An integrator is fitting out a netted indoor hall where a rescue laboratory tries out ways to search damaged buildings. It needs a small quadcopter that hovers up to a wall, touches it with a light sensor or tool, and looks along the wall with a camera while an onboard computer works on the pictures. The hall's cameras follow the aircraft by reflective balls. The laboratory does its own repairs and changes flight batteries between runs without tools.

The aircraft must carry this equipment:
- a computer board, 101.6 mm square, holes 95 x 90.4 mm, 19 V, 25 W, with its cooler
- a camera, 45 x 24 x 40 mm, with a 1/4-20 tripod socket
- four 14 mm tracking balls with M3 threads
- touch tools with an M3 thread.

| Need | Target or limit |
|---|---|
| Yearly volume | 2: one aircraft and a spare |
| Size class | 450 mm between opposite rotors, X layout |
| Width over turning blades | 620 mm at most |
| Height, standing | 250 mm at most |
| Take-off mass with tool | 2.0 kg at most |
| Tool at the touching tip | 50 g |
| Full thrust | at least 1.8 times take-off weight |
| Hover on one battery | 10 minutes |
| Tip ahead of the blades | at least 100 mm |
| Yaw at a flat wall before a blade touches | at least 25 degrees |
| Room under the body, standing | at least 50 mm |
| Landing | 0.5 m/s on a hard floor |
| Push along the tip; knock on camera or aerial | 25 N |
| Flight battery, jolted lengthwise | held at ten times its weight |
| Stopping the rotors | by a switch on the aircraft and by radio |

## Design

**What the wall and the hall ask for**

The X layout puts the rotors at x and y = ±159 mm, 318 mm apart. I budget 1.62 kg, so with the tool the aircraft weighs 1.67 x 9.81 = 16.4 N. Hover takes about 4.1 N a rotor, and 1.8 times the weight takes 7.4 N. The other cases are the 25 N push and knocks, the battery's jolt of 0.325 x 9.81 x 10 = 32 N, and the landing.

**1. Propellers and motors.** The width limit allows propellers up to 302 mm, but those would pass each other with 16 mm to spare. I take 240 mm, which leaves 78 mm. At 8,200 rpm each gives 8.5 N. That needs an estimated 0.135 N m, and hover 0.067. A 2212 motor of 920 rpm/V is rated at 0.11 N m and peaks at 0.15, so it turns the propeller directly. Thrust pulls on the shaft's circlip under the lower of two ball bearings.

**2. Four cells, and a second battery for the computer.** Full speed needs 8,200 / 920 = 8.9 V, plus about 3.5 V of losses. Three cells at 3.5 V give 10.5 V and fall short; four give 14 V. The 3,300 mAh pack holds 49 Wh, and ten minutes at 200 W take 33. The computer has its own 850 mAh pack and a 19 V regulator, so a dip under full thrust can't restart it.

**3. The battery goes between two plates.** On top of the frame, under the flight controller, its 30 mm would lift the aircraft from 226 to 256 mm, over the limit. Between plates 38 mm apart it passes 1.5 mm under the arm roots and slides out at the tail. The plates also take the arms' bending as a couple: 8.5 N x 167 mm / 38 mm = 37 N in each. The lower plate is a circuit board with heavy copper, plus on one face and minus on the other, so it replaces a power harness.

**4. Arms of sintered nylon with carbon spars.** No mould pays for eight arms a year. Sintered PA12 makes the lattice, post and leg fin in one piece, but it is soft: two 4 mm rails and a 2.5 mm spine, 10 deep, give 875 mm⁴ x 1.7 GPa = 1.5 N m², before the rails are slotted. A carbon strip of 8 x 1.5 x 100 mm on edge in each rail adds 128 mm⁴ x 130 GPa = 16.6 N m². The strips are bonded into slots from below, with 0.2 mm for epoxy on each side.

**5. Legs under the arms.** Feet 201.5 mm out stand wide and leave the middle free for the computer. Each leg is a 3 mm carbon rod clamped in two printed halves on the arm's fin, so a broken rod is changed with its foot, and the arm stays. With its lower end free over 92 mm, the rod buckles at π² x 0.517 N m² / (4 x 0.092²) = 150 N. I expect about 49 N at landing.

**6. A 500 mm touching rod.** The blades reach x = 279 mm. A 400 mm tube, even if it began at the clamp's rear edge, would lead them by only 73 mm; the 500 mm tube puts its rubber buffer at 391. At 30 degrees of yaw the tip reaches 391 cos 30° = 339 mm and the blade 225 cos 15° + 120 = 337. The 5 x 3 mm carbon tube buckles at about 80 N with its tip free. An aluminium sleeve bonded on it bears on the clamp, so the push doesn't rely on grip.

**7. Computer below, camera at the end.** The computer hangs in an open cradle under the lower plate, with its fan's intake downward. The camera looks at right angles to the rod, tilted 12 degrees down so that its axis passes under the arm. The flight battery sits 21 mm toward the tail to balance camera, small pack and rod.

**8. A soft mount for the flight controller.** Hover shakes the frame at 5,800 / 60 = 97 Hz. Four dampers of 0.7 N/mm under 42 g give √(2,800 / 0.042) / 2π = 41 Hz, so about a fifth of the shake gets through.

**9. Stopping.** The four motor signals pass a gate that opens only while a lit, latching switch is closed and the processor runs. The radio's kill channel closes it too.

**How the pieces are made, two aircraft a year**
- Arms, nose bracket and tail bracket: sintered PA12, for lattices, slants and a mast that must be strong across its layers.
- Leg halves, feet, controller case, rod clamp, marker bases and cradle: printed PETG, each with a flat face to lie on.
- Plates and controller board: glass-epoxy boards. The upper plate is only routed.
- Damper plate, base sheet and battery pad: laser cut from acetal, plywood and foam.
- Bought: motors, propellers, 30 A speed controllers, batteries, power module, 60 A fuse (4 x 15 A), carbon stock, dampers and aerials.

**Leads**
- Battery to XT60 plug, power module, fuse and lower plate in 12 AWG; from there 16 AWG to each speed controller on its arm.
- Limp silicone cores with slack to the flight controller, so that they don't bridge its dampers.
- The arming plug alone has five ways, so it fits no other socket.

**Assembly and service**
1. Fit the tail bracket, with its switch, power module and fuse, to the lower plate.
2. Set inserts and spars in the arms; add motors and speed controllers; screw the arms to the lower plate. Solder and seal its joints while both faces are bare.
3. Add the battery foam, cradle and nose bracket, then the upper plate, flight controller and rod clamp.
4. Hang the computer, close the base sheet, and fit camera, legs and the computer's small pack.
5. Check each motor's sense and both stops, then fit the propellers with the supply off.
6. Slide in the flight battery from the tail, under its hood, and strap it.

**Check against the brief**

| Target | Verdict |
|---|---|
| 2 a year | met: no piece made for it needs a mould |
| 450 mm, X | met: 2 x 225 |
| Width 620 mm | met: 558 |
| Height 250 mm | met: 226, over the markers |
| 2.0 kg | 1.67 by the budget, without guards; the built aircraft may come to 1.74, to be weighed with them |
| Thrust 1.8 times weight | 34 / 16.4 = 2.1, or 2.0 at 1.74 kg; still open with guards |
| 10 minutes | to be tested: 33 of 49 Wh by the sum above, more at 1.74 kg and with guards |
| 50 g at the tip | met: the tube sags 1.6 mm under it |
| Tip 100 mm ahead | met: 112 |
| Yaw 25 degrees | 30 with bare blades, and 1 mm left there; to be worked out for the guards |
| 50 mm underneath | met: about 60, under the hanging pack |
| Landing at 0.5 m/s | to be tested |
| 25 N | to be tested: tube and clamp hold the tip push by sum, but the clamp's pillars also bend; the aerial's bracket sees 29 MPa by sum; the camera's seat isn't worked out; seat and pillars must be worked out before release |
| Battery jolt | to be tested: forward against a stop, backward on strap and foam |
| Battery change without tools | met: a hook-and-loop strap and an XT60 plug, both worked by hand |
| Equipment listed | met: board holes 95 x 90.4 mm, 1/4-20 camera screw, M3 screws for the four tracking balls, M3 stud for tools; the computer's pack holds 9.4 Wh, and 25 W for ten minutes takes 4.2 before losses |
| View along the wall | open: the arm crosses the top of the camera's picture, and its leg stands about 14 degrees from the axis, on the wall's side; low on that side the small pack's plug may show too; what they hide must be checked through the lens, and the camera moved if it is too much |
| Two stops | both provided, to be tested; the switch misses its need until the rotors have guards, as a hand that reaches for it can be cut |

**Weak spots I accept**
- The spars do little against twist and end before the motor pad. The arms' vibration must be checked in the first flight's log.
- The balance point lies an estimated 7 mm off centre, and the tool can add 12. The worst rotor then trims by up to (12 + 7√2) / 159 = 14%.
- A 25 N blow across the rod's tip would bring the tube to about 760 MPa and may break it.

**One I don't accept**
- The blades are open, and the switch lies about 16 mm outside a blade's circle in plan, so a hand that reaches for it can be cut; in flight, the radio is the stop to use. This need is missed: before release each rotor must get a guard round its blade tips, which the model still lacks. Thrust of 1.8 times the weight allows 34 / (1.8 x 9.81) = 1.92 kg, so beside the 1.74 kg the four guards may weigh 0.18 kg together, less whatever thrust they cost. At 25 degrees of yaw a guard may reach 391 cos 25° - 225 cos 20° = 142 mm from its rotor's axis, 22 beyond the blade tips. Still to be worked out are its hold on the soft arm, how far a hand can press it toward the blades, its vibration, and whether it hides the tracking balls. Mass, thrust, hover time and yaw at the wall must then be worked out again with the guards.

design.py (build123d, millimetres) builds the pieces and their assembly, and ends with product, the parts list, where each made piece names the folder of its shop programs. Its other words: bodies: what moves as one, the first standing still; joins: how the copies of a body hold; joints: a tree, each at 0 in the pose drawn; holds_by: the pair that keeps a setting, or hand, or load; cables: drawn only; order: each copy with the way it comes from, and how far; show: about six seconds of the product at work; yearly: how many are made in a year; spec: the ratings, loads, sizes and flows of such a product; drives: what moves each axis; tools: tool points with their payload; balances: it walks, flies, swims or balances. Part 1 of 3:

FILE: design.py
"""Quadcopter on a 450 mm X frame, with rod legs, a probe rod, a camera and a slung computer. The red arms are the front (+y)."""
import math

from build123d import *


# ---- airframe ----
MOTOR_R = 225
ARM_ANGLES = (45, 135, 225, 315)  # red, red, black, black; rotors 1 and 3 turn anticlockwise
ROOT_Z = 160  # top of the arm roots above the floor
BAY_H = 38  # between the plates
PLATE_T = 1.6
UPPER_TOP = ROOT_Z + PLATE_T
LOWER_TOP = ROOT_Z - BAY_H
LOWER_Z = LOWER_TOP - PLATE_T
CLEAR = {2: 2.4, 2.2: 2.6, 2.5: 2.9, 3: 3.4, 6.35: 6.8}  # clearance holes
PILOT = 1.75  # for thread-forming screws of 2.2
CASE_SCREW_L, JAW_SCREW_L, CLAMP_SCREW_L = 12, 10, 18
INSERT_L = 4
LEAD_IN = 0.4

# ---- arm: x runs out from the aircraft's centre, z = 0 is the top of the root ----
ROOT_X, ROOT_T = 32, 4.5  # the flight battery passes 1.5 under the roots
ARM_EDGE = ((ROOT_X, 13), (47, 13), (52, 16.5), (72, 16.5), (104, 13.5), (165, 13.5))  # x, half width
ARM_EDGE_R = (5, 4, 4, 60, 60, 150)
WAIST = ARM_EDGE[-1][1]
ROOT_WINDOW = (46, 11, 10)  # x, length, width
INNER_SCREW, OUTER_SCREW = (37, 8.5), (58, 12)
ARM_INSERT_D, ARM_INSERT_DEPTH = 3.5, 6  # M2.5 heat-set inserts
POST_X0, POST_X1, ARCH_W, ARCH_TOP, ARCH_T = 53.5, 62.5, 15, -15, 3.5
RISE_X0, RISE_X1, RISE = 80, 200, 6  # the arm climbs to the motor
SLOPE = math.degrees(math.atan(RISE / (RISE_X1 - RISE_X0)))
ARM_DEPTH, GUSSET_X, GUSSET_Z, GUSSET_T, KEEL_X = 10, 90, -32, 2.5, 165
RAIL, SPINE = 4, 2.5  # each rail is wide enough to house a straight spar
SPAR_L, SPAR_T, SPAR_H = 100, 1.5, 8  # a carbon strip on edge in each rail carries the arm's bending
SPAR_X, SPAR_Y = 114, WAIST - RAIL / 2  # its middle
SPAR_BOND, SPAR_END_PLAY, SPAR_SINK = 0.2, 0.5, 0.5  # room for epoxy on each side, at each end and over the lower edge
RIB, SKIN, WINDOW_R = 1.8, 3, 0.7
TRUSS_X, TRUSS_PITCH, TRUSS_CELLS = 72, 20.5, 6
TRUSS_END = TRUSS_X + TRUSS_CELLS * TRUSS_PITCH
TRUSS_NODES = [TRUSS_X + (k + 0.5) * TRUSS_PITCH for k in range(TRUSS_CELLS)]
PAD_R, PAD_UNDER, PAD_FLOOR, PAD_RIM = 20, 0, 4.6, 2.5  # an M3 x 8 enters the motor 3.4, short of its windings
PAD_VENT_D, PAD_VENT_Y, PAD_RELIEF = 6, 13.5, (6, 1.5)
MOTOR_HOLES = [(r * math.cos(math.radians(a)), r * math.sin(math.radians(a))) for r, a in ((8, 45), (9.5, 135), (8, 225), (9.5, 315))]  # 16 x 19 motor cross, M3
LEG_R = 201.5
FIN_T, FIN_H, FIN_X0, FIN_X1, FIN_TOE, FIN_R = 4.4, 48, 7, 39, 23, 4  # x from the leg's axis
FIN_TAPER = math.tan(math.radians(1))

# ---- leg: x from its axis, z = 0 is the underside of the motor pad ----
LEG_TOP = ROOT_Z + PAD_UNDER
LEG_W, LEG_H, LEG_CHAMFER, LEG_SPLIT = 11, 68, 2, 0.8
JAW_W, JAW_H, JAW_RECESS = 18, 13, (4.6, 0.8)
CHEEK = ((0, -7), (30, -7), (18.5, -49), (0, -49))
CHEEK_WINDOWS = (((16.5, -20), (24, -20), (20.5, -29)), ((7, -23), (9.5, -23), (14, -34), (7, -34)), ((7, -41), (13, -41), (13, -46), (7, -46)), ((7, -10), (9.5, -10), (9.5, -19), (7, -19)))
FIN_BOLTS = ((23.5, -14), (13, -15), (13, -37.5))  # beside the lines of the motor's screws
KEY_WAY_D = 3.6  # a 2.5 mm key passes the cheeks to the motor's screws
JAW_SCREWS = [(x, z) for x in (-5.5, 5.5) for z in (-58.5, -64.5)]
LEG_ROD_D, LEG_ROD_L, LEG_ROD_Z = 3, 110, 10
FOOT_D, FOOT_H, FOOT_PLAY = 15, 17, 0.4
TIP_D, TIP_SOLE_D, TIP_H = 12, 9.3, 6

# ---- plates ----
UPPER_CORNER, UPPER_CORNER_W, UPPER_WAIST = 63.5, 33, 51
UPPER_WINDOW = (22, 14, 24)  # x, length, width
UPPER_SLOTS = ((22, 24, 7), (41, 22, 5))  # y, length, width
LOWER_HALF, LOWER_SIDE, TONGUE_HALF, TONGUE_X, TONGUE_CHAMFER = 58, 34, 30, 90, 4
LOWER_SIDE_WINDOW, LOWER_END_WINDOW, LOWER_ARM_WINDOW = (45, 26, 12), (44, 12, 28), (57, 8, 10)  # distance out, two sizes
LOWER_SLOTS = ((0, 32), (9, 24), (-9, 24))  # y, length
SLOT_W, STRAP_SLOT = 3, (63, 22)
ESC_PAD = (46, 5.5)  # solder pads, along an arm
SUPPLY_Y, SUPPLY_PITCH, SUPPLY_LAND = 32.5, 16, (9, 10)  # the supply's lands lie beside the battery, where the iron reaches both faces
SUPPLY_PADS = [(side * SUPPLY_PITCH / 2, SUPPLY_Y) for side in (-1, 1)]  # plus, minus
ESC_PAD_HOLE, SUPPLY_PAD_HOLE = 1.8, 3  # for 16 and 12 AWG
CRADLE_SCREWS = [(x, y) for x in (-20, 20) for y in (-49, 49)]
NOSE_SCREWS = [(77, y) for y in (-7, 7)]
TAIL_SCREWS = [(-84, y) for y in (-12, 12)]

BELL_D, BELL_Z0, BELL_Z1, SEAT_Z, SEAT_D = 27.9, 5.4, 20.5, 25, 12
STUD_D, STUD_L, MOTOR_THREAD = 6, 14, 3.5
BASE_D, BASE_H, TUBE_D, TUBE_TOP = 25.6, 5, 10, 19.5
STATOR_D, STATOR_H, STATOR_Z, SLOTS = 22, 12, 7, 12
YOKE_D, TOOTH_W, SHOE_T, SLOT_GAP = 12.8, 1.8, 0.8, 1.5
COIL_W, COIL_END = 4.4, 1.5
POLES, AIR_GAP, MAGNET_T, MAGNET_ARC = 14, 0.3, 1.6, 21
RING_BORE = STATOR_D + 2 * (AIR_GAP + MAGNET_T)
SHAFT_D, SHAFT_Z0, SHAFT_Z1 = 3, 0.3, 27
BEARING_D, BEARING_H, RACE_D = 8, 4, 4.4  # 693ZZ
BEARING_ZS = (1.5, TUBE_TOP - BEARING_H)
CLIP_GROOVE, CLIP_D, CLIP_T = 2.3, 6, 0.6  # DIN 6799 2.3

# ---- propeller, 240 x 127: z = 0 is the motor's seat ----
HUB_D, HUB_H, HUB_TOP_D, HUB_FOOT_D, HUB_BAND, BLADE_Z = 17, 12, 14, 15.5, 2.5, 5.5
BLADE = ((6, 10, 4.2, 0), (11, 11, 4, 2), (19, 15, 3.5, 19), (30, 24, 3, 28), (45, 30, 2.6, 24), (60, 29, 2.3, 18.5),
         (80, 24, 1.9, 14), (100, 18, 1.5, 11.5), (113, 12.5, 1.2, 10), (120, 6, 1, 9.5))  # radius, chord, thickness, angle
BLADE_EDGE, BLADE_AXIS = 0.8, 0.33
NUT_HEAD_D, NUT_HEAD_H, NUT_RIM = 11, 5, 0.5
NUT_FLATS, NUT_SHANK, NUT_THREAD = 8, 11.5, 14.5  # the nut's hexagon is moulded into the hub
PROP_ANGLES = (150, 40, 150, 120)  # where the blades stand, from their arms

# ---- speed controller: z = 0 is the arm's underside ----
ESC_X, ESC_L, ESC_W, ESC_H, ESC_SLEEVE, ESC_BOARD_T = 128, 52, 24, 7.5, 0.5, 1.2
ESC_BOARD_L, BULLET_D, BULLET_L, BULLET_YS = ESC_L - 4, 4.5, 11, (-6, 0, 6)  # 3.5 mm bullet plugs for the phases
TIE_W, TIE_T, TIE_HEAD, TIE_TAIL = 3.6, 1.1, (6, 4.6, 6), 6
WHITE_TIE_XS, BLACK_TIE_XS = (111, 120), (116, 150)
SIDE_ARM = 1  # on the left red arm the controller stands on edge against the front flank; on the others it lies beneath
SIDE_ESC_AT, SIDE_ESC_TIP, SIDE_ESC_TURN = (108, -14.6, -6.5), 5, 2.3  # the middle of its inner face; its outer end is tipped down, and it follows the flank's flare

# ---- flight controller ----
SPACER_H, DAMPER_PLATE_T, DAMPER_PLATE_W, DAMPER_PLATE_WINDOW = 3, 1.5, 50, (36, 50)
DAMPERS = [(x, y) for x in (-25.5, 25.5) for y in (-42, 42)]
DAMPER_D, DAMPER_H, DAMPER_NECK, DAMPER_LIP_D, DAMPER_LIP_H, EAR_D = 10.5, 6, 6, 9, 1.6, 13
DAMPER_WALL = 0.5  # hollow, 0.7 N/mm each: the 42 g controller rides at 41 Hz, and the rotors hover at 97
DAMPER_PLATE_Z = UPPER_TOP + SPACER_H
TRAY_Z = DAMPER_PLATE_Z + DAMPER_PLATE_T + DAMPER_H
CASE_W, CASE_L, CASE_R, CASE_WALL, TRAY_T, LID_H = 46, 76, 5, 1.6, 3.4, 10.6
DAMPER_SEAT_T = 1.6  # the tray's ears
LID_PLAY, LID_ROOF, LID_WEB = 0.4, 1, (3.2, 4.5)  # the lid's wall stops short of the tray, so that its bosses clamp the board
FC_W, FC_L, FC_R, FC_PITCH, FC_HOLE, FC_LIFT, FC_BOSS_D = 40, 68, 2, 30.5, 2.7, 2.2, 5.6
FC_Z = TRAY_Z + TRAY_T + FC_LIFT
FC_PORTS = {"motor 1": (15.5, 29.5, 2), "motor 2": (-15.5, 29.5, 2), "motor 3": (-15.5, -29.5, 2), "motor 4": (15.5, -29.5, 2),
            "radio": (-6, -29.5, 3), "serial": (5, -29.5, 4), "power": (6.5, 29.5, 4), "arming": (-5.5, 29.5, 5)}  # x, y, ways of each JST PH socket
PH_PITCH, PH_END, PH_W, PH_H, PH_MATED, CORE_D = 2, 3.9, 4.5, 6, 8, 1.1
FC_LED_Y, FC_USB_Y, FC_BOOT_Y = -10.5, -3.5, 6  # lamp, micro-USB and boot button on the +x edge
SERVICE_WINDOW = (FC_LED_Y - 2, FC_BOOT_Y + 4)  # from y, to y
FC_BUZZER, SOUND_HOLE_D = (6.6, 20.8), 3
LID_VENTS = (-9, 3, 3.2, 1.6, 20)  # x, count, pitch, width, length
LID_GROOVE = (12, 46, 1.2, 0.6)  # x, length, width, depth

# ---- probe rod and its clamp: z = 0 is the underside of the deck ----
STANDOFF_L = 30
DECK_Z = UPPER_TOP + STANDOFF_L
DECK_L, DECK_W, DECK_T, DECK_R, DECK_SLOT = 76, 49, 3, 4, (15, 52, 3)
CLAMP_W, CLAMP_H, CLAMP_BAR, CLAMP_SPLIT, ROD_UP = 16, 15.4, 3.4, 0.8, 7.8
CLAMP_BLOCKS = ((-60, -40), (1, 4), (19.4, 29), (31.5, 41), (55, 65))
CLAMP_SCREWS = [(x, y) for x in (-44, 24, 36) for y in (-7, 7)]
CLAMP_BOSS_D = 6.5
ROD_D, ROD_BORE, ROD_X = 5, 3, -121
ROD_L = 500  # the tip leads the blades by 110, and the aircraft may yaw 30 degrees at a wall
ROD_SLEEVE = (8, 5.2, 15)  # outside, bore, length: bonded on the rod between two blocks, it takes the push
ROD_SLEEVE_X = (CLAMP_BLOCKS[1][1] + CLAMP_BLOCKS[2][0] - ROD_SLEEVE[2]) / 2
ROD_END_SPIGOT, ROD_END_COLLAR, ROD_END_STUD = (2.9, 12), 2, 5  # with an M3 stud for the buffer or a tool
BUFFER_D, BUFFER_L = 8, 10
MARKER_D, MARKER_UP, MARKER_BASE_D, MARKER_NECK_D, MARKER_BASE_H, MARKER_FLANGE = 14, 12, 16, 7, 5.6, 2
MARKER_SINK, MARKER_THREAD = 6.8, 8  # for an ISO 10642 M3
CLAMP_MARKERS, ARM_MARKERS = (0, 50), ((2, 72), (3, 90))  # x; arm and distance out

# ---- computer and cradle ----
CRADLE_GAP, CRADLE_W, CRADLE_H, CRADLE_R, CRADLE_WALL = 8, 112, 31.4, 5, 2.4
CRADLE_TOP = LOWER_Z - CRADLE_GAP
CRADLE_Z = CRADLE_TOP - CRADLE_H
SIDE_WINDOW = (-18, 40, 22)  # from y, to y, height
ROOF_WINDOW, ROOF_PITCH, BOSS_D = 34, 40, 9
PC_W, PC_T, PC_LIFT = 101.6, 1.6, 15  # 4 x 4 inch board
PC_HOLES = [(x, y) for x in (-47.5, 47.5) for y in (-45.2, 45.2)]
PC_Z = CRADLE_Z + PC_LIFT
USB_X, USB_SIZE, LAN_X, LAN_SIZE, VIDEO_X, VIDEO_SIZE = -19, (14.5, 17, 15), -0.5, (15.5, 20, 13), 19, (15, 11, 6)
VIDEO_PLUG_W = 21  # the body of an HDMI type A plug
PORT_WINDOW, PORT_WINDOW_R = (-44, VIDEO_X + VIDEO_PLUG_W / 2 + 0.5, 28), 12  # from x, to x, height
JACK_X, JACK_SIZE, JACK_UP, JACK_PIN = 37, (9, 13, 11), 6, 5.5  # 5.5 x 2.5 barrel jack
CARD, CARD_Y, CARD_JACKS, CARD_JACK = (80, 22, 3.5), 20, ((-36, 13), (-36, 18)), (2, 2)  # the radio card and its two U.FL jacks
COOLER, FAN_D = (82, 94, 13), 44
SHEET_T, SHEET_VENTS = 4, (6, 9, 4, 44)  # vents: count, pitch, width, length
AERIALS, AERIAL_TURN, AERIAL_L, AERIAL_D, AERIAL_DROP, SMA_D = ((-48, -33), (-48, -9)), -21, 78, 7, 8.5, 6.35  # RP-SMA, 1/4-36
SMA_PITCH, SMA_L, SMA_NUT_H, SMA_SOCKET = 0.7, 11, 2, 5.5

# ---- batteries, camera and small modules ----
FLIGHT_CELLS, FLIGHT_VOLTS, MOTOR_AMPS = 4, 14.8, 15
BATTERY, BATTERY_X = (106, 47, 30), -21  # it fills the bay's height, and lies toward the tail to balance camera, pack and probe
BATTERY_PAD, PAD_SQUEEZE = (104, 40, 3), 1  # the strap and the toe stop's hood press the battery into its non-slip foam
STRAP_T, STRAP_W, STRAP_X, CAMERA_STRAP_W, PACK_STRAP_W = 1.2, 18, -STRAP_SLOT[0], 8, 12
TOE_X, TOE_T, HOOD_L, HOOD_T, HOOD_LEAD, TOE_FOOT = BATTERY_X + BATTERY[0] / 2 + 0.5, 4, 12, 4, (6, 2.5), 62  # stop for the battery's nose
NOSE_W, SHELF_T, NOSE_LIP, NOSE_PLAY = 24, 5, (6, 4), 0.5  # the lip over the tongue's end: thickness, drop
PACK, PACK_AT, PACK_STRAP_AT = (78, 31, 17), (126, 16, -22), 28  # the middle of its back's upper end, from the tongue's top; the strap, from that end
PACK_TURN, PACK_DIP, PACK_ROLL = 70, 20, 65  # it hangs toward the black arm, with its lower end bare
SADDLE_L, SADDLE_T, HANGER_W = 48, 5, 20  # the plate behind the pack, and its hanger from the camera's shelf
CAMERA, CAMERA_X, CAMERA_UP, CAMERA_SCREW_X, CAMERA_STRAP_X = (45, NOSE_W, 40), 103, 9, 12, -2  # screw and strap: from the camera's middle
CAMERA_TILT = 12  # it looks down, under the arm
TRIPOD_D, TRIPOD_PITCH, TRIPOD_DEPTH, TRIPOD_SCREW_L, TRIPOD_HEAD_D = 6.35, 1.27, 5.5, 9.5, 9.5  # ISO 1222 tripod socket, 1/4-20 UNC: the screw stands 4.5 proud
LENS_AT, LENS_D, LENS_L = (12, 28), 20, 24
TAIL_X0, TAIL_X1, TAIL_Y1, TAIL_T = -93, -77, 46, 6
MAST_AT, MAST_D, MAST_BORE, MAST_H = (-87, -35), 8, 4, 62
MAST_FOOT_D, MAST_FOOT_H, MAST_TAPER_H, MAST_ENTRY_Z = 10, 25, 5, 17  # the foot keeps its full size past the lead's slot
DIPOLE_D, DIPOLE_L = 3.6, 30
TAIL_X = (TAIL_X0 + TAIL_X1) / 2
TAIL_TIE_YS, TIE_GROOVE, MODULE_RIB = (-19.5, 0, 19.5), (6, 1.4), (1.5, 2)  # two ties hold the power module between its ribs, the third the fuse
TIE_GROOVE_R = (TIE_GROOVE[0] - TIE_W) / 2  # the groove's floor is as wide as the tie, between round corners
POWER_MODULE, POWER_Y = (16, 32, 9), -9.5
FUSE, FUSE_Y, FUSE_TAG = (16, 12, 9), TAIL_TIE_YS[2], (8, 7, 2)
SWITCH_Y, SWITCH_D, SWITCH_L, SWITCH_PITCH, SWITCH_BEZEL, SWITCH_NUT = 39, 8, 12, 0.75, (9.5, 1.5), (10, 2)  # the arming switch, M8 x 0.75
BUTTON_D, BUTTON_H, BUTTON_STROKE = 5.5, 2.5, 1.5
XT60, XT60_PITCH = (15.6, 8, 8), 7.2  # XT60 battery plug
RECEIVER, RECEIVER_X = (13, 30, 13), -42
REGULATOR, REGULATOR_AT = (26, 36, 16), (-22, 88)  # y, z
ADAPTER, ADAPTER_AT = (8, 50, 10), (-50, 98)  # y, z
DC_PLUG_D, DC_PLUG_L, DC_PIN_OUT = 9, 40, 2  # a 12 mm pin, 10 of it in the jack
INLINE_PLUG, INLINE_FUSE, FERRITE = (7, 5, 22), (7, 20), (8, 3, 20)  # JST RCY; diameter, length; outside, bore, length

UP, DOWN = (Align.CENTER, Align.CENTER, Align.MIN), (Align.CENTER, Align.CENTER, Align.MAX)


def turned(x, y, angle):
    """A point of an arm, in the aircraft's plan."""
    c, s = math.cos(math.radians(angle)), math.sin(math.radians(angle))
    return x * c - y * s, x * s + y * c


def pair(point):
    """A point and its mirror image across the x axis."""
    return [(point[0], -point[1]), point]


def arm_top(x):
    """Height of the arm's top face."""
    return RISE * min(max((x - RISE_X0) / (RISE_X1 - RISE_X0), 0), 1)


def outline(points):
    """A closed polygon, as a face that looks up."""
    area = sum(a[0] * b[1] - b[0] * a[1] for a, b in zip(points, [*points[1:], points[0]]))
    return Face(Wire.make_polygon([(x, y, 0) for x, y in (points if area > 0 else points[::-1])]))


OUTER_SCREWS = [turned(*p, a) for a in ARM_ANGLES for p in pair(OUTER_SCREW)]
INNER_SCREWS = [turned(*p, a) for a in ARM_ANGLES for p in pair(INNER_SCREW)]
DECK_SCREWS = [p for p in INNER_SCREWS if abs(p[0]) > abs(p[1])]
DAMPER_PLATE_SCREWS = [p for p in INNER_SCREWS if abs(p[0]) < abs(p[1])]
SPAR_SEATS = [Location((x, y, arm_top(x) - ARM_DEPTH), (0, -SLOPE, 0)) for x, y in pair((SPAR_X, SPAR_Y))]  # on the arm's underside


# ======== arm ========

def arm_plan():
    x, y = ARM_EDGE[-1]
    touch = math.atan2(y, x - MOTOR_R) - math.acos(PAD_R / math.hypot(x - MOTOR_R, y))
    tangent = (MOTOR_R + PAD_R * math.cos(touch), PAD_R * math.sin(touch))
    with BuildSketch() as plan:
        with BuildLine():
            Polyline(tangent, *ARM_EDGE[::-1], *[(x, -y) for x, y in (*ARM_EDGE, tangent)])
            ThreePointArc(tangent, (MOTOR_R + PAD_R, 0), (tangent[0], -tangent[1]))
        make_face()
        for (x, _), radius in zip(ARM_EDGE, ARM_EDGE_R):
            fillet([v for v in plan.vertices() if abs(v.X - x) < 1e-6], radius)
    return plan.sketch


def truss_windows():
    """What the spine, the cross ribs and the diagonals leave open between the rails."""
    edge = [(x, y - RAIL) for x, y in ((TRUSS_X, WAIST), ARM_EDGE[-1], (TRUSS_END, WAIST + 3))]
    brace = math.degrees(math.atan2(2 * (WAIST - RAIL / 2), TRUSS_PITCH))
    with BuildSketch() as windows:
        add(outline([*edge, *[(x, -y) for x, y in edge[::-1]]]))
        Rectangle(2 * MOTOR_R, SPINE, mode=Mode.SUBTRACT)
        with Locations([(x, 0) for x in TRUSS_NODES]):
            for angle in (brace, 90, -brace):
                Rectangle(4 * WAIST, RIB, rotation=angle, mode=Mode.SUBTRACT)
    cores = [f.outer_wire().offset_2d(-WINDOW_R, kind=Kind.INTERSECTION) for f in windows.faces() if f.area > 12]
    return [Face(w.offset_2d(WINDOW_R)) for w in cores]


def pad_recess():
    """The dish that the motor stands in."""
    with BuildPart() as recess:
        with BuildSketch(Plane.XY.offset(RISE)):
            add(arm_plan())
            offset(amount=-PAD_RIM)
            split(bisect_by=Plane.YZ.offset(RISE_X1))
        extrude(amount=PAD_FLOOR - RISE, taper=10)
        with Locations((MOTOR_R, 0, PAD_FLOOR)):
            Cylinder(PAD_RELIEF[0] / 2, PAD_RELIEF[1], align=DOWN)
    return recess.part


def fin_section(top):
    """The fin across its thickness: it tapers to its toe."""
    toe = FIN_T / 2 - (FIN_H + 2) * FIN_TAPER
    return outline([(-FIN_T / 2, top), (FIN_T / 2, top), (toe, top - FIN_H - 2), (-toe, top - FIN_H - 2)])


def spar_slot():
    """The slot in a rail, with its lead-in; z = 0 is the arm's underside, and the spar stops on the slot's floor."""
    wall, floor = SPAR_T / 2 + SPAR_BOND, SPAR_SINK + SPAR_H
    side = [(wall + LEAD_IN, -floor), (wall + LEAD_IN, 0), (wall, LEAD_IN), (wall, floor)]
    with BuildPart() as slot:
        with BuildSketch(Plane.YZ):
            add(outline([*side, *[(-y, z) for y, z in side[::-1]]]))
        extrude(amount=SPAR_L / 2 + SPAR_END_PLAY, both=True)
    return slot.part


def make_arm():
    inside = [(x, y - GUSSET_T) for x, y in ((POST_X1, ARM_EDGE[3][1]), *ARM_EDGE[3:5])]
    belly = Plane((GUSSET_X, 0, arm_top(GUSSET_X) - ARM_DEPTH)).rotated((0, -SLOPE, 0))
    slot = spar_slot()
    with BuildPart() as hollow:  # between the two gussets
        with BuildSketch(Plane.XY.offset(-BAY_H)):
            add(outline([*inside, *[(x, -y) for x, y in inside[::-1]]]))
        extrude(amount=BAY_H)
        split(bisect_by=belly, keep=Keep.BOTTOM)
    with BuildPart() as fin:
        with BuildSketch(Plane.XZ) as side:
            add(outline([(LEG_R + FIN_X0, PAD_UNDER), (LEG_R + FIN_X1, PAD_UNDER), (LEG_R + FIN_TOE, PAD_UNDER - FIN_H), (LEG_R + FIN_X0 + FIN_H * FIN_TAPER, PAD_UNDER - FIN_H)]))
            fillet(side.vertices().group_by(Axis.Y)[0], FIN_R)
            with Locations([(LEG_R + x, PAD_UNDER + z) for x, z in FIN_BOLTS]):
                Circle(CLEAR[2] / 2, mode=Mode.SUBTRACT)  # for the leg
        extrude(amount=FIN_T, both=True)
        with BuildSketch(Plane.YZ.offset(LEG_R)):
            add(fin_section(PAD_UNDER))
        extrude(amount=FIN_X1, mode=Mode.INTERSECT)
    with BuildPart() as arm:
        with BuildSketch(Plane.XY.offset(RISE)):
            add(arm_plan())
        extrude(amount=-RISE - BAY_H)
        with BuildSketch(Plane.XZ):  # side view
            with BuildLine():
                heel, knee = (GUSSET_X, belly.origin.Z), (POST_X1 + 0.5, GUSSET_Z)
                Polyline(knee, (POST_X1, -BAY_H), (POST_X0, -BAY_H), (POST_X0, -ROOT_T), (0, -ROOT_T), (0, 0), (RISE_X0, 0), (RISE_X1, RISE),
                         (MOTOR_R + 2 * PAD_R, RISE), (MOTOR_R + 2 * PAD_R, PAD_UNDER), (TRUSS_END, PAD_UNDER), (KEEL_X, arm_top(KEEL_X) - ARM_DEPTH), heel)
                TangentArc(heel, knee, tangent=(-belly.x_dir.X, -belly.x_dir.Z))
            make_face()
        extrude(amount=2 * PAD_R, both=True, mode=Mode.INTERSECT)
        add(hollow.part, mode=Mode.SUBTRACT)
        with BuildSketch(Plane.XY.offset(-BAY_H)):  # pocket under the root's skin, between the spars' ends
            x0, x1, y1 = POST_X0 + ARCH_T, TRUSS_X - RIB, ARCH_W / 2
            add(outline([(x0, -y1), (x1, -y1), (x1, y1), (x0, y1)]))
        extrude(amount=BAY_H - SKIN, mode=Mode.SUBTRACT)
        with BuildSketch(Plane.YZ.offset(ROOT_X)) as arch:  # the supply leads pass between the posts
            add(outline([(-ARCH_W / 2, -BAY_H), (ARCH_W / 2, -BAY_H), (ARCH_W / 2, ARCH_TOP), (-ARCH_W / 2, ARCH_TOP)]))
            fillet(arch.vertices().group_by(Axis.Y)[-1], 6)
        extrude(amount=POST_X1 - ROOT_X, mode=Mode.SUBTRACT)
        with BuildSketch():
            with Locations((ROOT_WINDOW[0], 0)):
                RectangleRounded(*ROOT_WINDOW[1:], 3)
        extrude(amount=-ROOT_T, mode=Mode.SUBTRACT)
        with BuildSketch(Plane.XY.offset(RISE)):
            add(truss_windows())
        extrude(amount=-RISE - ARM_DEPTH - 2, mode=Mode.SUBTRACT)
        with Locations(SPAR_SEATS):
            add(slot, mode=Mode.SUBTRACT)
        add(pad_recess(), mode=Mode.SUBTRACT)
        with Locations(pair((MOTOR_R, PAD_VENT_Y))):
            Hole(PAD_VENT_D / 2)
        with Locations([(MOTOR_R + x, y) for x, y in MOTOR_HOLES]):
            Hole(CLEAR[3] / 2)
        with Locations(pair(INNER_SCREW) + pair(OUTER_SCREW)):
            Hole(ARM_INSERT_D / 2, ARM_INSERT_DEPTH)
        with Locations([(*p, -BAY_H) for p in pair(OUTER_SCREW)]):
            Cylinder(ARM_INSERT_D / 2, ARM_INSERT_DEPTH, align=UP, mode=Mode.SUBTRACT)
        add(fin.part)
    return arm.part


def make_arm_spar():
    """z = 0 is the arm's underside."""
    with BuildPart() as spar:
        with Locations((0, 0, SPAR_SINK)):
            Box(SPAR_L, SPAR_T, SPAR_H, align=UP)
    return spar.part


# ======== plates ========

def upper_plate_plan():
    with BuildSketch() as plan:
        with BuildLine():
            for a in ARM_ANGLES:
                Line(*[turned(*p, a) for p in pair((UPPER_CORNER, UPPER_CORNER_W / 2))])
                ThreePointArc(turned(UPPER_CORNER, UPPER_CORNER_W / 2, a), turned(UPPER_WAIST, 0, a + 45), turned(UPPER_CORNER, -UPPER_CORNER_W / 2, a + 90))
        make_face()
        fillet(plan.vertices(), 3)
        with GridLocations(2 * UPPER_WINDOW[0], 0, 2, 1):
            RectangleRounded(*UPPER_WINDOW[1:], 4, mode=Mode.SUBTRACT)
        for y, length, width in UPPER_SLOTS:
            with Locations(pair((0, y))):
                SlotOverall(length, width, mode=Mode.SUBTRACT)
    return plan.sketch


def make_upper_plate():
    with BuildPart() as plate:
        extrude(upper_plate_plan(), amount=PLATE_T, dir=(0, 0, 1))
        with Locations(OUTER_SCREWS + INNER_SCREWS):
            Hole(CLEAR[2.5] / 2)
    return plate.part


def lower_plate_plan():
    quarter = [(TONGUE_X, TONGUE_HALF - TONGUE_CHAMFER), (TONGUE_X - TONGUE_CHAMFER, TONGUE_HALF), (LOWER_SIDE + LOWER_HALF - TONGUE_HALF, TONGUE_HALF), (LOWER_SIDE, LOWER_HALF)]
    half = quarter + [(-x, y) for x, y in quarter[::-1]]
    with BuildSketch() as plan:
        add(outline(half + [(-x, -y) for x, y in half]))
        fillet(plan.vertices(), 3)
        with Locations(pair((0, LOWER_SIDE_WINDOW[0]))):
            RectangleRounded(*LOWER_SIDE_WINDOW[1:], 3, mode=Mode.SUBTRACT)
        with GridLocations(2 * LOWER_END_WINDOW[0], 0, 2, 1):
            RectangleRounded(*LOWER_END_WINDOW[1:], 3, mode=Mode.SUBTRACT)
        with PolarLocations(LOWER_ARM_WINDOW[0], 4, ARM_ANGLES[0]):
            RectangleRounded(*LOWER_ARM_WINDOW[1:], 2, mode=Mode.SUBTRACT)
        for y, length in LOWER_SLOTS:
            with Locations((0, y)):
                SlotOverall(length, SLOT_W, mode=Mode.SUBTRACT)
        with GridLocations(2 * STRAP_SLOT[0], BATTERY[1] + STRAP_T, 2, 2):
            SlotOverall(STRAP_SLOT[1], SLOT_W, mode=Mode.SUBTRACT)
    return plan.sketch


def make_lower_plate():
    with BuildPart() as plate:
        extrude(lower_plate_plan(), amount=PLATE_T, dir=(0, 0, 1))
        with Locations(OUTER_SCREWS):
            Hole(CLEAR[2.5] / 2)
        with Locations(CRADLE_SCREWS + NOSE_SCREWS + TAIL_SCREWS):
            Hole(CLEAR[3] / 2)
        with Locations(SUPPLY_PADS):
            Hole(SUPPLY_PAD_HOLE / 2)
        with Locations([turned(*p, a) for a in ARM_ANGLES for p in pair(ESC_PAD)]):
            Hole(ESC_PAD_HOLE / 2)
    return plate.part


# ======== motor: one bought unit ========

def make_motor_base():
    with BuildPart() as base:
        Cylinder(BASE_D / 2, BASE_H, align=UP)
        chamfer(base.edges().group_by(Axis.Z)[0], 1)
        with PolarLocations(9, 3, 270, 270):
            Cylinder(2, BASE_H, align=UP, mode=Mode.SUBTRACT)  # air inlets
        with Locations((-10.5, 0, 1.5)):
            Box(7, 7, BASE_H, align=UP, mode=Mode.SUBTRACT)  # way out for the leads
        Cylinder(TUBE_D / 2 + 1, STATOR_Z, align=UP)
        Cylinder(TUBE_D / 2, TUBE_TOP, align=UP)
        Cylinder(BEARING_D / 2, BEARING_ZS[0] + BEARING_H, align=UP, mode=Mode.SUBTRACT)
        with Locations((0, 0, TUBE_TOP)):
            CounterBoreHole(BEARING_D / 2 - 0.6, BEARING_D / 2, BEARING_H)
        with Locations(MOTOR_HOLES):
            Hole(1.5)
    return base.part


def make_stator_core():
    with BuildPart() as core:
        with BuildSketch(Plane.XY.offset(STATOR_Z)):
            Circle(STATOR_D / 2)
            Circle(STATOR_D / 2 - SHOE_T, mode=Mode.SUBTRACT)
            with PolarLocations(STATOR_D / 2, SLOTS, 180 / SLOTS):
                Rectangle(3 * SHOE_T, SLOT_GAP, mode=Mode.SUBTRACT)
            with PolarLocations((STATOR_D + YOKE_D - 2 * SHOE_T) / 4, SLOTS):
                Rectangle((STATOR_D - YOKE_D) / 2, TOOTH_W)
            Circle(YOKE_D / 2)
            Circle(TUBE_D / 2, mode=Mode.SUBTRACT)
        extrude(amount=STATOR_H)
    return core.part


def make_winding():
    with BuildPart() as coil:
        with BuildSketch(Plane.YZ.offset(YOKE_D / 2)):
            with Locations((0, STATOR_Z + STATOR_H / 2)):
                RectangleRounded(COIL_W, STATOR_H + 2 * COIL_END, COIL_END)
                Rectangle(TOOTH_W, STATOR_H, mode=Mode.SUBTRACT)
        extrude(amount=(STATOR_D - YOKE_D) / 2 - SHOE_T - 0.3)
    with BuildPart() as winding:
        with PolarLocations(0, SLOTS):
            add(coil.part)
    return winding.part


def make_flux_ring():
    with BuildPart() as ring:
        with BuildSketch(Plane.XY.offset(BELL_Z0)):
            Circle(BELL_D / 2)
            Circle(RING_BORE / 2, mode=Mode.SUBTRACT)
        extrude(amount=BELL_Z1 - BELL_Z0)
    return ring.part


def make_magnet():
    with BuildPart() as magnet:
        with BuildSketch(Plane.XZ):
            with Locations(((RING_BORE - MAGNET_T) / 2, STATOR_Z + STATOR_H / 2)):
                Rectangle(MAGNET_T, STATOR_H)
        revolve(axis=Axis.Z, revolution_arc=MAGNET_ARC)
    return magnet.part


def make_bell_cap():
    top, spigot = SEAT_Z + STUD_L, STATOR_Z + STATOR_H
    with BuildPart() as cap:
        with BuildSketch(Plane.XZ):
            add(outline([(0, SHAFT_Z1), (SHAFT_D / 2, SHAFT_Z1), (SHAFT_D / 2, TUBE_TOP), (RACE_D / 2, TUBE_TOP), (4, 22.3), (11.6, 21.2), (11.6, spigot), (RING_BORE / 2, spigot),
                         (RING_BORE / 2, BELL_Z1), (BELL_D / 2, BELL_Z1), (BELL_D / 2, 22), (SEAT_D / 2 + 1, SEAT_Z - 0.8), (SEAT_D / 2, SEAT_Z - 0.8), (SEAT_D / 2, SEAT_Z),
                         (STUD_D / 2, SEAT_Z), (STUD_D / 2, top - 0.6), (STUD_D / 2 - 0.6, top), (0, top)]))
        revolve(axis=Axis.Z)
        with BuildSketch():
            with PolarLocations(9.2, 6):
                SlotOverall(6, 3.6, rotation=90)  # vents
        extrude(amount=SEAT_Z, mode=Mode.SUBTRACT)
    return cap.part


def make_motor_shaft():
    with BuildPart() as shaft:
        with Locations((0, 0, SHAFT_Z0)):
            Cylinder(SHAFT_D / 2, SHAFT_Z1 - SHAFT_Z0, align=UP)
        with Locations((0, 0, BEARING_ZS[0])):
            Cylinder(SHAFT_D, CLIP_T, align=DOWN, mode=Mode.SUBTRACT)
            Cylinder(CLIP_GROOVE / 2, CLIP_T, align=DOWN)
    return shaft.part


def make_circlip():
    with BuildPart() as clip:
        with BuildSketch(Plane.XY.offset(BEARING_ZS[0])):
            Circle(CLIP_D / 2)
            Circle(CLIP_GROOVE / 2, mode=Mode.SUBTRACT)
            Rectangle(CLIP_D, 0.85 * CLIP_GROOVE, align=(Align.MIN, Align.CENTER), mode=Mode.SUBTRACT)
        extrude(amount=-CLIP_T)
    return clip.part


def make_sleeve(outside, bore, length):
    with BuildPart() as sleeve:
        Cylinder(outside / 2, length, align=UP)
        if bore:
            Hole(bore / 2)
    return sleeve.part


def make_outer_ring():
    with BuildPart() as ring:
        Cylinder(BEARING_D / 2, BEARING_H, align=UP)
        with Locations((0, 0, 0), (0, 0, BEARING_H)):
            Cylinder(BEARING_D / 2 - 0.7, 0.6, mode=Mode.SUBTRACT)  # the shields stand back
        Hole(RACE_D / 2 + 0.03)
    return ring.part


# ======== propeller: one bought unit with its nut ========

def chord_point(row, along, lift=0):
    """A point over a blade section's chord, from the leading edge (0) to the trailing edge (1)."""
    _, chord, _, angle = row
    run = (BLADE_AXIS - along) * chord
    return run * math.cos(math.radians(angle)), BLADE_Z + run * math.sin(math.radians(angle)) + lift


def make_propeller_ccw():
    with BuildPart() as blade:
        for row in BLADE:
            with BuildSketch(Plane.YZ.offset(row[0])):
                with BuildLine():
                    back, face = ([chord_point(row, along, side * BLADE_EDGE / 2 + share * full * (row[2] - BLADE_EDGE))
                                   for along, full in ((0, 0), (0.12, 0.7), (0.35, 1), (0.7, 0.62), (1, 0))] for side, share in ((1, 0.75), (-1, -0.25)))
                    Spline(back)
                    Line(back[-1], face[-1])
                    Spline(face)
                    Line(face[0], back[0])
                make_face()
        loft()
    with BuildPart() as propeller:
        with BuildSketch(Plane.XZ):
            add(outline([(0, 0), (HUB_FOOT_D / 2, 0), (HUB_D / 2, BLADE_Z - HUB_BAND / 2), (HUB_D / 2, BLADE_Z + HUB_BAND / 2), (HUB_TOP_D / 2, HUB_H), (0, HUB_H)]))
        revolve(axis=Axis.Z)
        with PolarLocations(0, 2):
            add(blade.part)
        with BuildSketch():
            RegularPolygon(NUT_FLATS / 2, 6, major_radius=False)
        extrude(amount=HUB_H, mode=Mode.SUBTRACT)
    return propeller.part


def make_propeller_cw():
    ccw = make_propeller_ccw()
    with BuildPart() as propeller:
        mirror(ccw, about=Plane.XZ)
    return propeller.part


def make_hub_nut():
    """z = 0 is the underside of the dome."""
    with BuildPart() as nut:
        Cylinder(NUT_HEAD_D / 2, NUT_HEAD_H, align=UP)
        fillet(nut.edges().group_by(Axis.Z)[-1], NUT_HEAD_H - NUT_RIM)
        with BuildSketch():
            RegularPolygon(NUT_FLATS / 2, 6, major_radius=False)
        extrude(amount=-NUT_SHANK)
        with Locations((0, 0, -NUT_SHANK)):
            Cylinder(STUD_D / 2, NUT_THREAD, align=UP, mode=Mode.SUBTRACT)  # M6 x 1
    return nut.part


# ======== speed controller: one bought unit ========

def make_esc_sleeve():
    with BuildPart() as sleeve:
        with BuildSketch(Plane.YZ):
            with Locations((0, -ESC_H / 2)):
                RectangleRounded(ESC_W, ESC_H, 2.5)
                RectangleRounded(ESC_W - 2 * ESC_SLEEVE, ESC_H - 2 * ESC_SLEEVE, 2, mode=Mode.SUBTRACT)
        extrude(amount=ESC_L / 2, both=True)
    return sleeve.part


def make_esc_board():
    top = 0.5 - ESC_H / 2 + ESC_BOARD_T
    with BuildPart() as board:
        with Locations((0, 0, top)):
            Box(ESC_BOARD_L, ESC_W - 2 * ESC_SLEEVE, ESC_BOARD_T, align=DOWN)
            with GridLocations(12, 10, 2, 2):
                Box(6, 6, 1.2, align=UP)  # controller, gate driver, regulators
        with Locations((4, 0, top - ESC_BOARD_T)):
            with GridLocations(9, 6.5, 2, 3):
                Box(6, 5, 1.6, align=DOWN)  # six transistors
        with Locations((-14, 0, top - ESC_BOARD_T - 1.4)):
            Cylinder(1.8, 14, rotation=(90, 0, 0))  # capacitor
    return board.part


def make_esc_heat_plate():
    with BuildPart() as plate:
        with Locations((4, 0, ESC_SLEEVE - ESC_H)):
            Box(24, ESC_W - 6, ESC_H / 2 - ESC_SLEEVE - 1.1, align=UP)
    return plate.part


def make_bullet():
    """A bullet plug in its socket, in heat-shrink sleeve."""
    with BuildPart() as bullet:
        Cylinder(BULLET_D / 2, BULLET_L, align=UP)
        chamfer(bullet.edges().group_by(Axis.Z)[-1], 1)
    return bullet.part


def make_band(width, height, band_w, band_t, head, tail=0):
    """A tie or strap drawn round a section of that width (y) and height (z), with its head or buckle on the +y side."""
    with BuildPart() as band:
        with BuildSketch(Plane.YZ):
            RectangleRounded(width + 2 * band_t, height + 2 * band_t, band_t)
            Rectangle(width, height, mode=Mode.SUBTRACT)
        extrude(amount=band_w / 2, both=True)
        with Locations((0, (width + head[1]) / 2, (height - head[2]) / 2)):
            Box(*head)
        if tail:
            with Locations((0, (width + head[1] + band_t) / 2, height / 2)):
                Box(band_w, band_t, tail, align=UP)
    return band.part


def make_side_tie(x):
    """A tie at x along the arm, drawn round it and the controller on its flank; z = 0 is the arm's top face."""
    esc, edge = on_arm(SIDE_ARM, x).inverse() * ESCS[SIDE_ARM], TIE_W / 2
    lines = [Axis(at(esc, 0, side * ESC_W / 2, -depth), heading(esc, x=1)) for side in (-1, 1) for depth in (0, ESC_H)]
    _, ys, zs = zip(*(line.intersect(Plane.YZ.offset(end)) for line in lines for end in (-edge, edge)))  # the controller's corners, at both edges of the tie
    with BuildPart() as tie:
        with BuildSketch(Plane.YZ):
            bundle = outline([(WAIST, 0), (WAIST, -BELLY), (max(ys), min(zs)), (min(ys), min(zs)), (min(ys), max(zs)), (max(ys), max(zs))])
            offset(bundle, TIE_T)
            add(bundle, mode=Mode.SUBTRACT)
        extrude(amount=edge, both=True)
        with Locations((0, WAIST + TIE_HEAD[1] / 2, 0)):
            Box(*TIE_HEAD, align=DOWN)
    return tie.part


# ======== legs ========

def leg_half(jaw_hole, hand):
    """A half on the +y side of the fin; hand is the side whose motor screws it leaves free."""
    with BuildPart() as half:
        with BuildSketch() as post:
            Rectangle(LEG_W, LEG_W)
            chamfer(post.vertices(), LEG_CHAMFER)
        extrude(amount=-LEG_H)
        with BuildSketch(Plane.XZ) as side:
            add(outline(CHEEK))
            fillet([v for v in side.vertices() if v.X > 0], 3)
            with Locations((0, JAW_H / 2 - LEG_H)):
                RectangleRounded(JAW_W, JAW_H, 2)
            for window in CHEEK_WINDOWS:
                add(outline(window), mode=Mode.SUBTRACT)
            with Locations(*FIN_BOLTS):
                Circle(CLEAR[2] / 2, mode=Mode.SUBTRACT)
        extrude(amount=LEG_W / 2, both=True)
        with BuildSketch(Plane.XZ):
            with Locations(JAW_SCREWS):
                Circle(jaw_hole / 2)
        extrude(amount=LEG_W, both=True, mode=Mode.SUBTRACT)
        with BuildSketch(Plane.YZ.offset(FIN_X0 - 0.5)):  # seat for the fin
            add(fin_section(0))
        extrude(amount=FIN_X1, mode=Mode.SUBTRACT)
        with Locations([(MOTOR_R - LEG_R + x, abs(y)) for x, y in MOTOR_HOLES if y * hand > 0]):
            Cylinder(KEY_WAY_D / 2, LEG_H, align=DOWN, mode=Mode.SUBTRACT)
        with Locations((0, 0, LEG_ROD_Z - LEG_TOP)):
            Cylinder(LEG_ROD_D / 2, LEG_ROD_L, align=UP, mode=Mode.SUBTRACT)
        split(bisect_by=Plane.XZ.offset(-LEG_SPLIT / 2), keep=Keep.BOTTOM)
    return half.part


def make_leg_half_left():
    plain = leg_half(CLEAR[2.2], 1)
    with BuildPart() as half:
        add(plain)
        with BuildSketch(Plane.XZ.offset(-LEG_W / 2)):  # the heads sit in recesses, so that the screws end flush
            with Locations(JAW_SCREWS):
                Circle(JAW_RECESS[0] / 2)
        extrude(amount=JAW_RECESS[1], mode=Mode.SUBTRACT)
    return half.part


def make_leg_half_right():
    left = leg_half(PILOT, -1)
    with BuildPart() as half:
        mirror(left, about=Plane.XZ)
    return half.part


def make_foot():
    with BuildPart() as foot:
        Cylinder(FOOT_D / 2, FOOT_H, align=UP)
        chamfer(foot.edges().filter_by(GeomType.CIRCLE), 0.6)
        with Locations((0, 0, FOOT_H)):
            CounterSinkHole((LEG_ROD_D + FOOT_PLAY) / 2, LEG_ROD_D / 2 + 0.6, TIP_H + FOOT_H - LEG_ROD_Z, 90)
    return foot.part


def make_rubber_tip():
    with BuildPart() as tip:
        Cone(TIP_SOLE_D / 2, TIP_D / 2, TIP_H, align=UP)
        fillet(tip.edges().group_by(Axis.Z)[0], 1.8)
    return tip.part


# ======== flight controller ========

def eared(width):
    """A rounded plate with an ear and a hole for each damper."""
    with BuildSketch() as plan:
        RectangleRounded(width, CASE_L, CASE_R)
        for x, y in DAMPERS:
            with Locations((x * 0.87, y * 0.87)):
                SlotCenterPoint((0, 0), (x * 0.13, y * 0.13), EAR_D)
        with Locations(DAMPERS):
            Circle(DAMPER_NECK / 2, mode=Mode.SUBTRACT)
    return plan.sketch


def make_damper_plate():
    with BuildPart() as plate:
        with BuildSketch():
            add(eared(DAMPER_PLATE_W))
            RectangleRounded(*DAMPER_PLATE_WINDOW, 5, mode=Mode.SUBTRACT)
            with Locations(DAMPER_PLATE_SCREWS):
                Circle(CLEAR[2.5] / 2, mode=Mode.SUBTRACT)
        extrude(amount=DAMPER_PLATE_T)
    return plate.part


def make_damper():
    neck, lip, bore, top = DAMPER_NECK / 2, DAMPER_LIP_D / 2, DAMPER_NECK / 4, DAMPER_H + DAMPER_SEAT_T
    with BuildPart() as damper:
        with BuildSketch(Plane.XZ):
            with BuildLine():
                Polyline((lip - 0.5, DAMPER_H), (neck, DAMPER_H), (neck, top), (lip, top), (lip - 0.6, top + DAMPER_LIP_H), (bore, top + DAMPER_LIP_H),
                         (bore, -DAMPER_PLATE_T - DAMPER_LIP_H), (lip - 0.6, -DAMPER_PLATE_T - DAMPER_LIP_H), (lip, -DAMPER_PLATE_T), (neck, -DAMPER_PLATE_T), (neck, 0), (lip - 0.5, 0))
                ThreePointArc((lip - 0.5, 0), (DAMPER_D / 2, DAMPER_H / 2), (lip - 0.5, DAMPER_H))
            make_face()
            with BuildLine():  # the hollow of the bulb
                shoulder = lip - 0.5 - DAMPER_WALL / 2
                Polyline((shoulder, DAMPER_H - DAMPER_WALL), (0, DAMPER_H - DAMPER_WALL), (0, DAMPER_WALL), (shoulder, DAMPER_WALL))
                ThreePointArc((shoulder, DAMPER_WALL), (DAMPER_D / 2 - DAMPER_WALL, DAMPER_H / 2), (shoulder, DAMPER_H - DAMPER_WALL))
            make_face(mode=Mode.SUBTRACT)
        revolve(axis=Axis.Z)
    return damper.part


def make_controller_tray():
    inner = CASE_WALL + LID_PLAY
    with BuildPart() as tray:
        extrude(eared(CASE_W), amount=DAMPER_SEAT_T, dir=(0, 0, 1))
        with BuildSketch():
            RectangleRounded(CASE_W, CASE_L, CASE_R)
        extrude(amount=TRAY_T)
        with BuildSketch(Plane.XY.offset(TRAY_T)):  # rim that locates the lid
            RectangleRounded(CASE_W - 2 * inner, CASE_L - 2 * inner, CASE_R - inner)
            offset(amount=-1.2, mode=Mode.SUBTRACT)
        extrude(amount=1.4)
        with GridLocations(FC_PITCH, FC_PITCH, 2, 2):
            Cylinder(FC_BOSS_D / 2, TRAY_T + FC_LIFT, align=UP)
            Hole(CLEAR[2.2] / 2)
    return tray.part


def socket_length(ways):
    return PH_END + PH_PITCH * (ways - 1)

def make_controller_lid():
    with BuildPart() as lid:
        with BuildSketch(Plane.XY.offset(LID_H)):
            RectangleRounded(CASE_W, CASE_L, CASE_R)
        extrude(amount=LID_PLAY - LID_H)
        chamfer(lid.edges().group_by(Axis.Z)[-1], 1)
        with BuildSketch():
            RectangleRounded(CASE_W - 2 * CASE_WALL, CASE_L - 2 * CASE_WALL, CASE_R - CASE_WALL)
        extrude(amount=LID_H - CASE_WALL, mode=Mode.SUBTRACT)
        with Locations((0, 0, LID_H - CASE_WALL)):  # webs tie the bosses to the walls
            with GridLocations((FC_PITCH + CASE_W) / 2 - CASE_WALL, FC_PITCH, 2, 2):
                Box((CASE_W - FC_PITCH) / 2 - CASE_WALL, *LID_WEB, align=DOWN)
        with Locations((0, 0, FC_LIFT + PLATE_T)):
            with GridLocations(FC_PITCH, FC_PITCH, 2, 2):
                Cylinder(FC_BOSS_D / 2, LID_H - FC_LIFT - PLATE_T - CASE_WALL, align=UP)
                Cylinder(PILOT / 2, LID_H - FC_LIFT - PLATE_T - LID_ROOF, align=UP, mode=Mode.SUBTRACT)
        with BuildSketch(Plane.XY.offset(LID_H)):
            x, y, ways = FC_PORTS["motor 1"]
            with Locations(pair((0, y))):  # a row of sockets at each end
                RectangleRounded(2 * x + socket_length(ways) + 0.8, PH_W + 1.5, 0.5)
            with Locations((LID_VENTS[0] + LID_VENTS[2], 0)):
                with GridLocations(LID_VENTS[2], 0, LID_VENTS[1], 1):
                    SlotOverall(LID_VENTS[4], LID_VENTS[3], rotation=90)  # the barometer breathes here
            with Locations(FC_BUZZER):
                Circle(SOUND_HOLE_D / 2)
        extrude(amount=-CASE_WALL, mode=Mode.SUBTRACT)
        with BuildSketch(Plane.XY.offset(LID_H)):
            with GridLocations(2 * LID_GROOVE[0], 0, 2, 1):
                SlotOverall(*LID_GROOVE[1:3], rotation=90)
        extrude(amount=-LID_GROOVE[3], mode=Mode.SUBTRACT)
        y0, y1 = SERVICE_WINDOW
        with Locations((CASE_W / 2, (y0 + y1) / 2)):
            Box(4 * CASE_WALL, y1 - y0, LID_H - CASE_WALL, align=UP, mode=Mode.SUBTRACT)
    return lid.part


def controller_board_plan():
    with BuildSketch() as plan:
        RectangleRounded(FC_W, FC_L, FC_R)
    return plan.sketch


def make_controller_board():
    with BuildPart() as board:
        extrude(controller_board_plan(), amount=PLATE_T)
        with GridLocations(FC_PITCH, FC_PITCH, 2, 2):
            Hole(FC_HOLE / 2)
    return board.part


def make_signal_socket(ways):
    """JST PH socket with its keyed plug in it."""
    with BuildPart() as socket:
        Box(socket_length(ways), PH_W, PH_H, align=UP)
        Box(socket_length(ways) - 0.6, PH_W - 1, PH_MATED + 1, align=UP)
        with Locations((0, PH_W / 2, PH_H)):
            Box(1, 0.8, 3, align=DOWN, mode=Mode.SUBTRACT)  # key
    return socket.part


# ======== probe clamp and markers ========

def clamp_body():
    """Both halves of the clamp in one: two bars, with blocks between them that are bored for the rod."""
    x0, x1 = CLAMP_BLOCKS[0][0], CLAMP_BLOCKS[-1][1]
    with BuildPart() as body:
        with BuildSketch():
            with Locations(((x0 + x1) / 2, 0)):
                RectangleRounded(x1 - x0, CLAMP_W, 2)
        extrude(amount=CLAMP_H)
        for (_, a), (b, _) in zip(CLAMP_BLOCKS, CLAMP_BLOCKS[1:]):
            with Locations(((a + b) / 2, 0, CLAMP_H / 2)):
                Box(b - a, CLAMP_W, CLAMP_H - 2 * CLAMP_BAR, mode=Mode.SUBTRACT)
        with Locations(CLAMP_SCREWS):
            Cylinder(CLAMP_BOSS_D / 2, CLAMP_H, align=UP)
        with Locations((0, 0, ROD_UP)):
            Cylinder(ROD_D / 2, ROD_L, rotation=(0, 90, 0), mode=Mode.SUBTRACT)
    return body.part


def make_rod_deck():
    body = clamp_body()
    with BuildPart() as deck:
        add(body)
        split(bisect_by=Plane.XY.offset(ROD_UP - CLAMP_SPLIT / 2), keep=Keep.BOTTOM)
        with BuildSketch():
            RectangleRounded(DECK_L, DECK_W, DECK_R)
            with Locations(pair((0, DECK_SLOT[0]))):
                SlotOverall(*DECK_SLOT[1:], mode=Mode.SUBTRACT)
        extrude(amount=DECK_T)
        with Locations(DECK_SCREWS):
            Hole(CLEAR[2.5] / 2)
        with Locations(CLAMP_SCREWS):
            Hole(CLEAR[2.2] / 2)
    return deck.part


def make_rod_cap():
    body = clamp_body()
    with BuildPart() as cap:
        add(body)
        split(bisect_by=Plane.XY.offset(ROD_UP + CLAMP_SPLIT / 2))
        with Locations(CLAMP_SCREWS):
            Hole(PILOT / 2)
    return cap.part


def make_rod_end():
    """z = 0 is the end of the tube."""
    with BuildPart() as end:
        Cylinder(ROD_END_SPIGOT[0] / 2, ROD_END_SPIGOT[1], align=DOWN)
        Cylinder(ROD_D / 2, ROD_END_COLLAR, align=UP)
        Cylinder(1.5, ROD_END_COLLAR + ROD_END_STUD, align=UP)
        chamfer(end.edges().group_by(Axis.Z)[0] + end.edges().group_by(Axis.Z)[-1], LEAD_IN)
    return end.part


def make_probe_buffer():
    with BuildPart() as buffer:
        Cylinder(BUFFER_D / 2, BUFFER_L, align=UP)
        fillet(buffer.edges().group_by(Axis.Z)[-1], BUFFER_D / 2 - 0.5)
        Cylinder(1.5, ROD_END_STUD + 1, align=UP, mode=Mode.SUBTRACT)
    return buffer.part


def make_marker_base():
    sink, bore = MARKER_SINK / 2, CLEAR[3] / 2
    with BuildPart() as base:
        with BuildSketch(Plane.XZ):
            add(outline([(sink, 0), (MARKER_BASE_D / 2, 0), (MARKER_BASE_D / 2, MARKER_FLANGE), (MARKER_NECK_D / 2, MARKER_BASE_H), (bore, MARKER_BASE_H), (bore, sink - bore)]))
        revolve(axis=Axis.Z)
    return base.part


def make_marker():
    with BuildPart() as marker:
        with Locations((0, 0, MARKER_UP - MARKER_BASE_H)):
            Sphere(MARKER_D / 2)
        split(bisect_by=Plane.XY)
        Cylinder(1.5, MARKER_THREAD, align=UP, mode=Mode.SUBTRACT)
    return marker.part


# ======== cradle and computer ========

def make_cradle():
    room, roof = CRADLE_W - 2 * CRADLE_WALL, CRADLE_H - CRADLE_WALL
    with BuildPart() as cradle:
        with BuildSketch():
            RectangleRounded(CRADLE_W, CRADLE_W, CRADLE_R)
        extrude(amount=CRADLE_H)
        chamfer(cradle.edges().group_by(Axis.Z)[-1], 0.6)
        with BuildSketch():
            RectangleRounded(room, room, CRADLE_R - CRADLE_WALL)
        extrude(amount=roof, mode=Mode.SUBTRACT)
        with BuildSketch(Plane.XZ) as ports:  # front and back
            x0, x1, high = PORT_WINDOW
            add(outline([(x0, 0), (x1, 0), (x1, high), (x0, high)]))
            fillet(ports.vertices().group_by(Axis.Y)[-1].sort_by(Axis.X)[0], PORT_WINDOW_R)
        extrude(amount=CRADLE_W, both=True, mode=Mode.SUBTRACT)
        with BuildSketch(Plane.YZ.offset(-room / 2)) as side:  # the cooler blows out here
            y0, y1, high = SIDE_WINDOW
            add(outline([(y0, 0), (y1, 0), (y1, high), (y0, high)]))
            fillet(side.vertices().group_by(Axis.Y)[-1], PORT_WINDOW_R)
        extrude(amount=-CRADLE_WALL, mode=Mode.SUBTRACT)
        with Locations((JACK_X, -CRADLE_W / 2, PC_LIFT + PC_T + JACK_UP)):
            Cylinder(DC_PLUG_D / 2 + 0.6, 2 * CRADLE_WALL, rotation=(90, 0, 0), mode=Mode.SUBTRACT)
        with BuildSketch(Plane.XY.offset(roof)):
            with GridLocations(ROOF_PITCH, ROOF_PITCH, 2, 2):
                RectangleRounded(ROOF_WINDOW, ROOF_WINDOW, 6)
        extrude(amount=CRADLE_WALL, mode=Mode.SUBTRACT)
        with Locations([(x, y, PC_LIFT + PC_T) for x, y in PC_HOLES]):
            Cylinder(BOSS_D / 2, roof - PC_LIFT - PC_T, align=UP)
            Cylinder(2, 2 * INSERT_L, align=UP, mode=Mode.SUBTRACT)  # M3 heat-set inserts
        with Locations([(x, y, CRADLE_H - INSERT_L) for x, y in CRADLE_SCREWS]):
            Cylinder(BOSS_D / 2, INSERT_L, align=UP)
            Cylinder(2, INSERT_L, align=UP, mode=Mode.SUBTRACT)
    return cradle.part


def make_base_sheet():
    count, pitch, width, length = SHEET_VENTS
    with BuildPart() as sheet:
        with BuildSketch():
            RectangleRounded(CRADLE_W, CRADLE_W, CRADLE_R)
            with GridLocations(pitch, 0, count, 1):
                SlotOverall(length, width, rotation=90, mode=Mode.SUBTRACT)  # the fan's intake
            with Locations(PC_HOLES):
                Circle(CLEAR[3] / 2, mode=Mode.SUBTRACT)
            with Locations(*AERIALS):
                Circle(6.6 / 2, mode=Mode.SUBTRACT)
        extrude(amount=SHEET_T)
    return sheet.part


def make_computer_board():
    with BuildPart() as board:
        with BuildSketch():
            RectangleRounded(PC_W, PC_W, 3)
            for x, size, side in ((USB_X, USB_SIZE, -1), (USB_X, USB_SIZE, 1), (LAN_X, LAN_SIZE, -1)):
                with Locations((x, side * (PC_W - size[1]) / 2)):
                    Rectangle(*size[:2], mode=Mode.SUBTRACT)
            with Locations(PC_HOLES):
                Circle(CLEAR[3] / 2, mode=Mode.SUBTRACT)
        extrude(amount=PC_T)
        with Locations((2, -8, PC_T)):
            Box(68, 30, 5, align=UP)  # memory
        with Locations((0, CARD_Y, PC_T)):
            Box(*CARD, align=UP)  # disk and radio card
        with Locations([(*p, PC_T + CARD[2]) for p in CARD_JACKS]):
            Cylinder(CARD_JACK[0] / 2, CARD_JACK[1], align=UP)
    return board.part


def make_computer_cooler():
    with BuildPart() as cooler:
        with BuildSketch():
            RectangleRounded(*COOLER[:2], 6)
        extrude(amount=-COOLER[2])
        with Locations((0, -PC_W / 2), (0, PC_W / 2)):
            Box(COOLER[0], 2 * LAN_SIZE[1] + 2, 6, align=DOWN, mode=Mode.SUBTRACT)  # room for the sockets
        with BuildSketch(Plane.XY.offset(-COOLER[2])):
            Circle(FAN_D / 2)
            Circle(FAN_D / 5, mode=Mode.SUBTRACT)
        extrude(amount=COOLER[2] - 3, mode=Mode.SUBTRACT)  # blower's intake
        with Locations((-COOLER[0] / 4, 0, -COOLER[2] / 2)):
            with GridLocations(0, 3, 1, 9):
                Box(COOLER[0] / 2, 2, COOLER[2] - 4, mode=Mode.SUBTRACT)  # between the fins
    return cooler.part


def make_port(size, mouths):
    """A shielded socket; y = 0 is its mouth's face. mouths: height over its middle, width, height."""
    with BuildPart() as port:
        Box(*size, align=(Align.CENTER, Align.MIN, Align.CENTER))
        for z, width, height in mouths:
            with Locations((0, 0, z)):
                Box(width, size[1] - 3, height, align=(Align.CENTER, Align.MIN, Align.CENTER), mode=Mode.SUBTRACT)
    return port.part


def make_power_jack():
    with BuildPart() as jack:
        Box(*JACK_SIZE, align=(Align.CENTER, Align.MIN, Align.MIN))
        with BuildSketch(Plane.XZ):
            with Locations((0, JACK_UP)):
                Circle(JACK_PIN / 2 - 0.02)
        extrude(amount=3 - JACK_SIZE[1], mode=Mode.SUBTRACT)
    return jack.part


def make_barrel_plug():
    """z = 0 is the mouth of the jack."""
    grip, pin, body = DC_PIN_OUT, JACK_PIN / 2, DC_PLUG_D / 2
    with BuildPart() as plug:
        with BuildSketch(Plane.XZ):
            add(outline([(0, 3 - JACK_SIZE[1]), (pin, 3 - JACK_SIZE[1]), (pin, grip), (body, grip), (body, grip + DC_PLUG_L - 6), (3, grip + DC_PLUG_L - 3), (2.2, grip + DC_PLUG_L + 5), (0, grip + DC_PLUG_L + 5)]))
        revolve(axis=Axis.Z)
    return plug.part
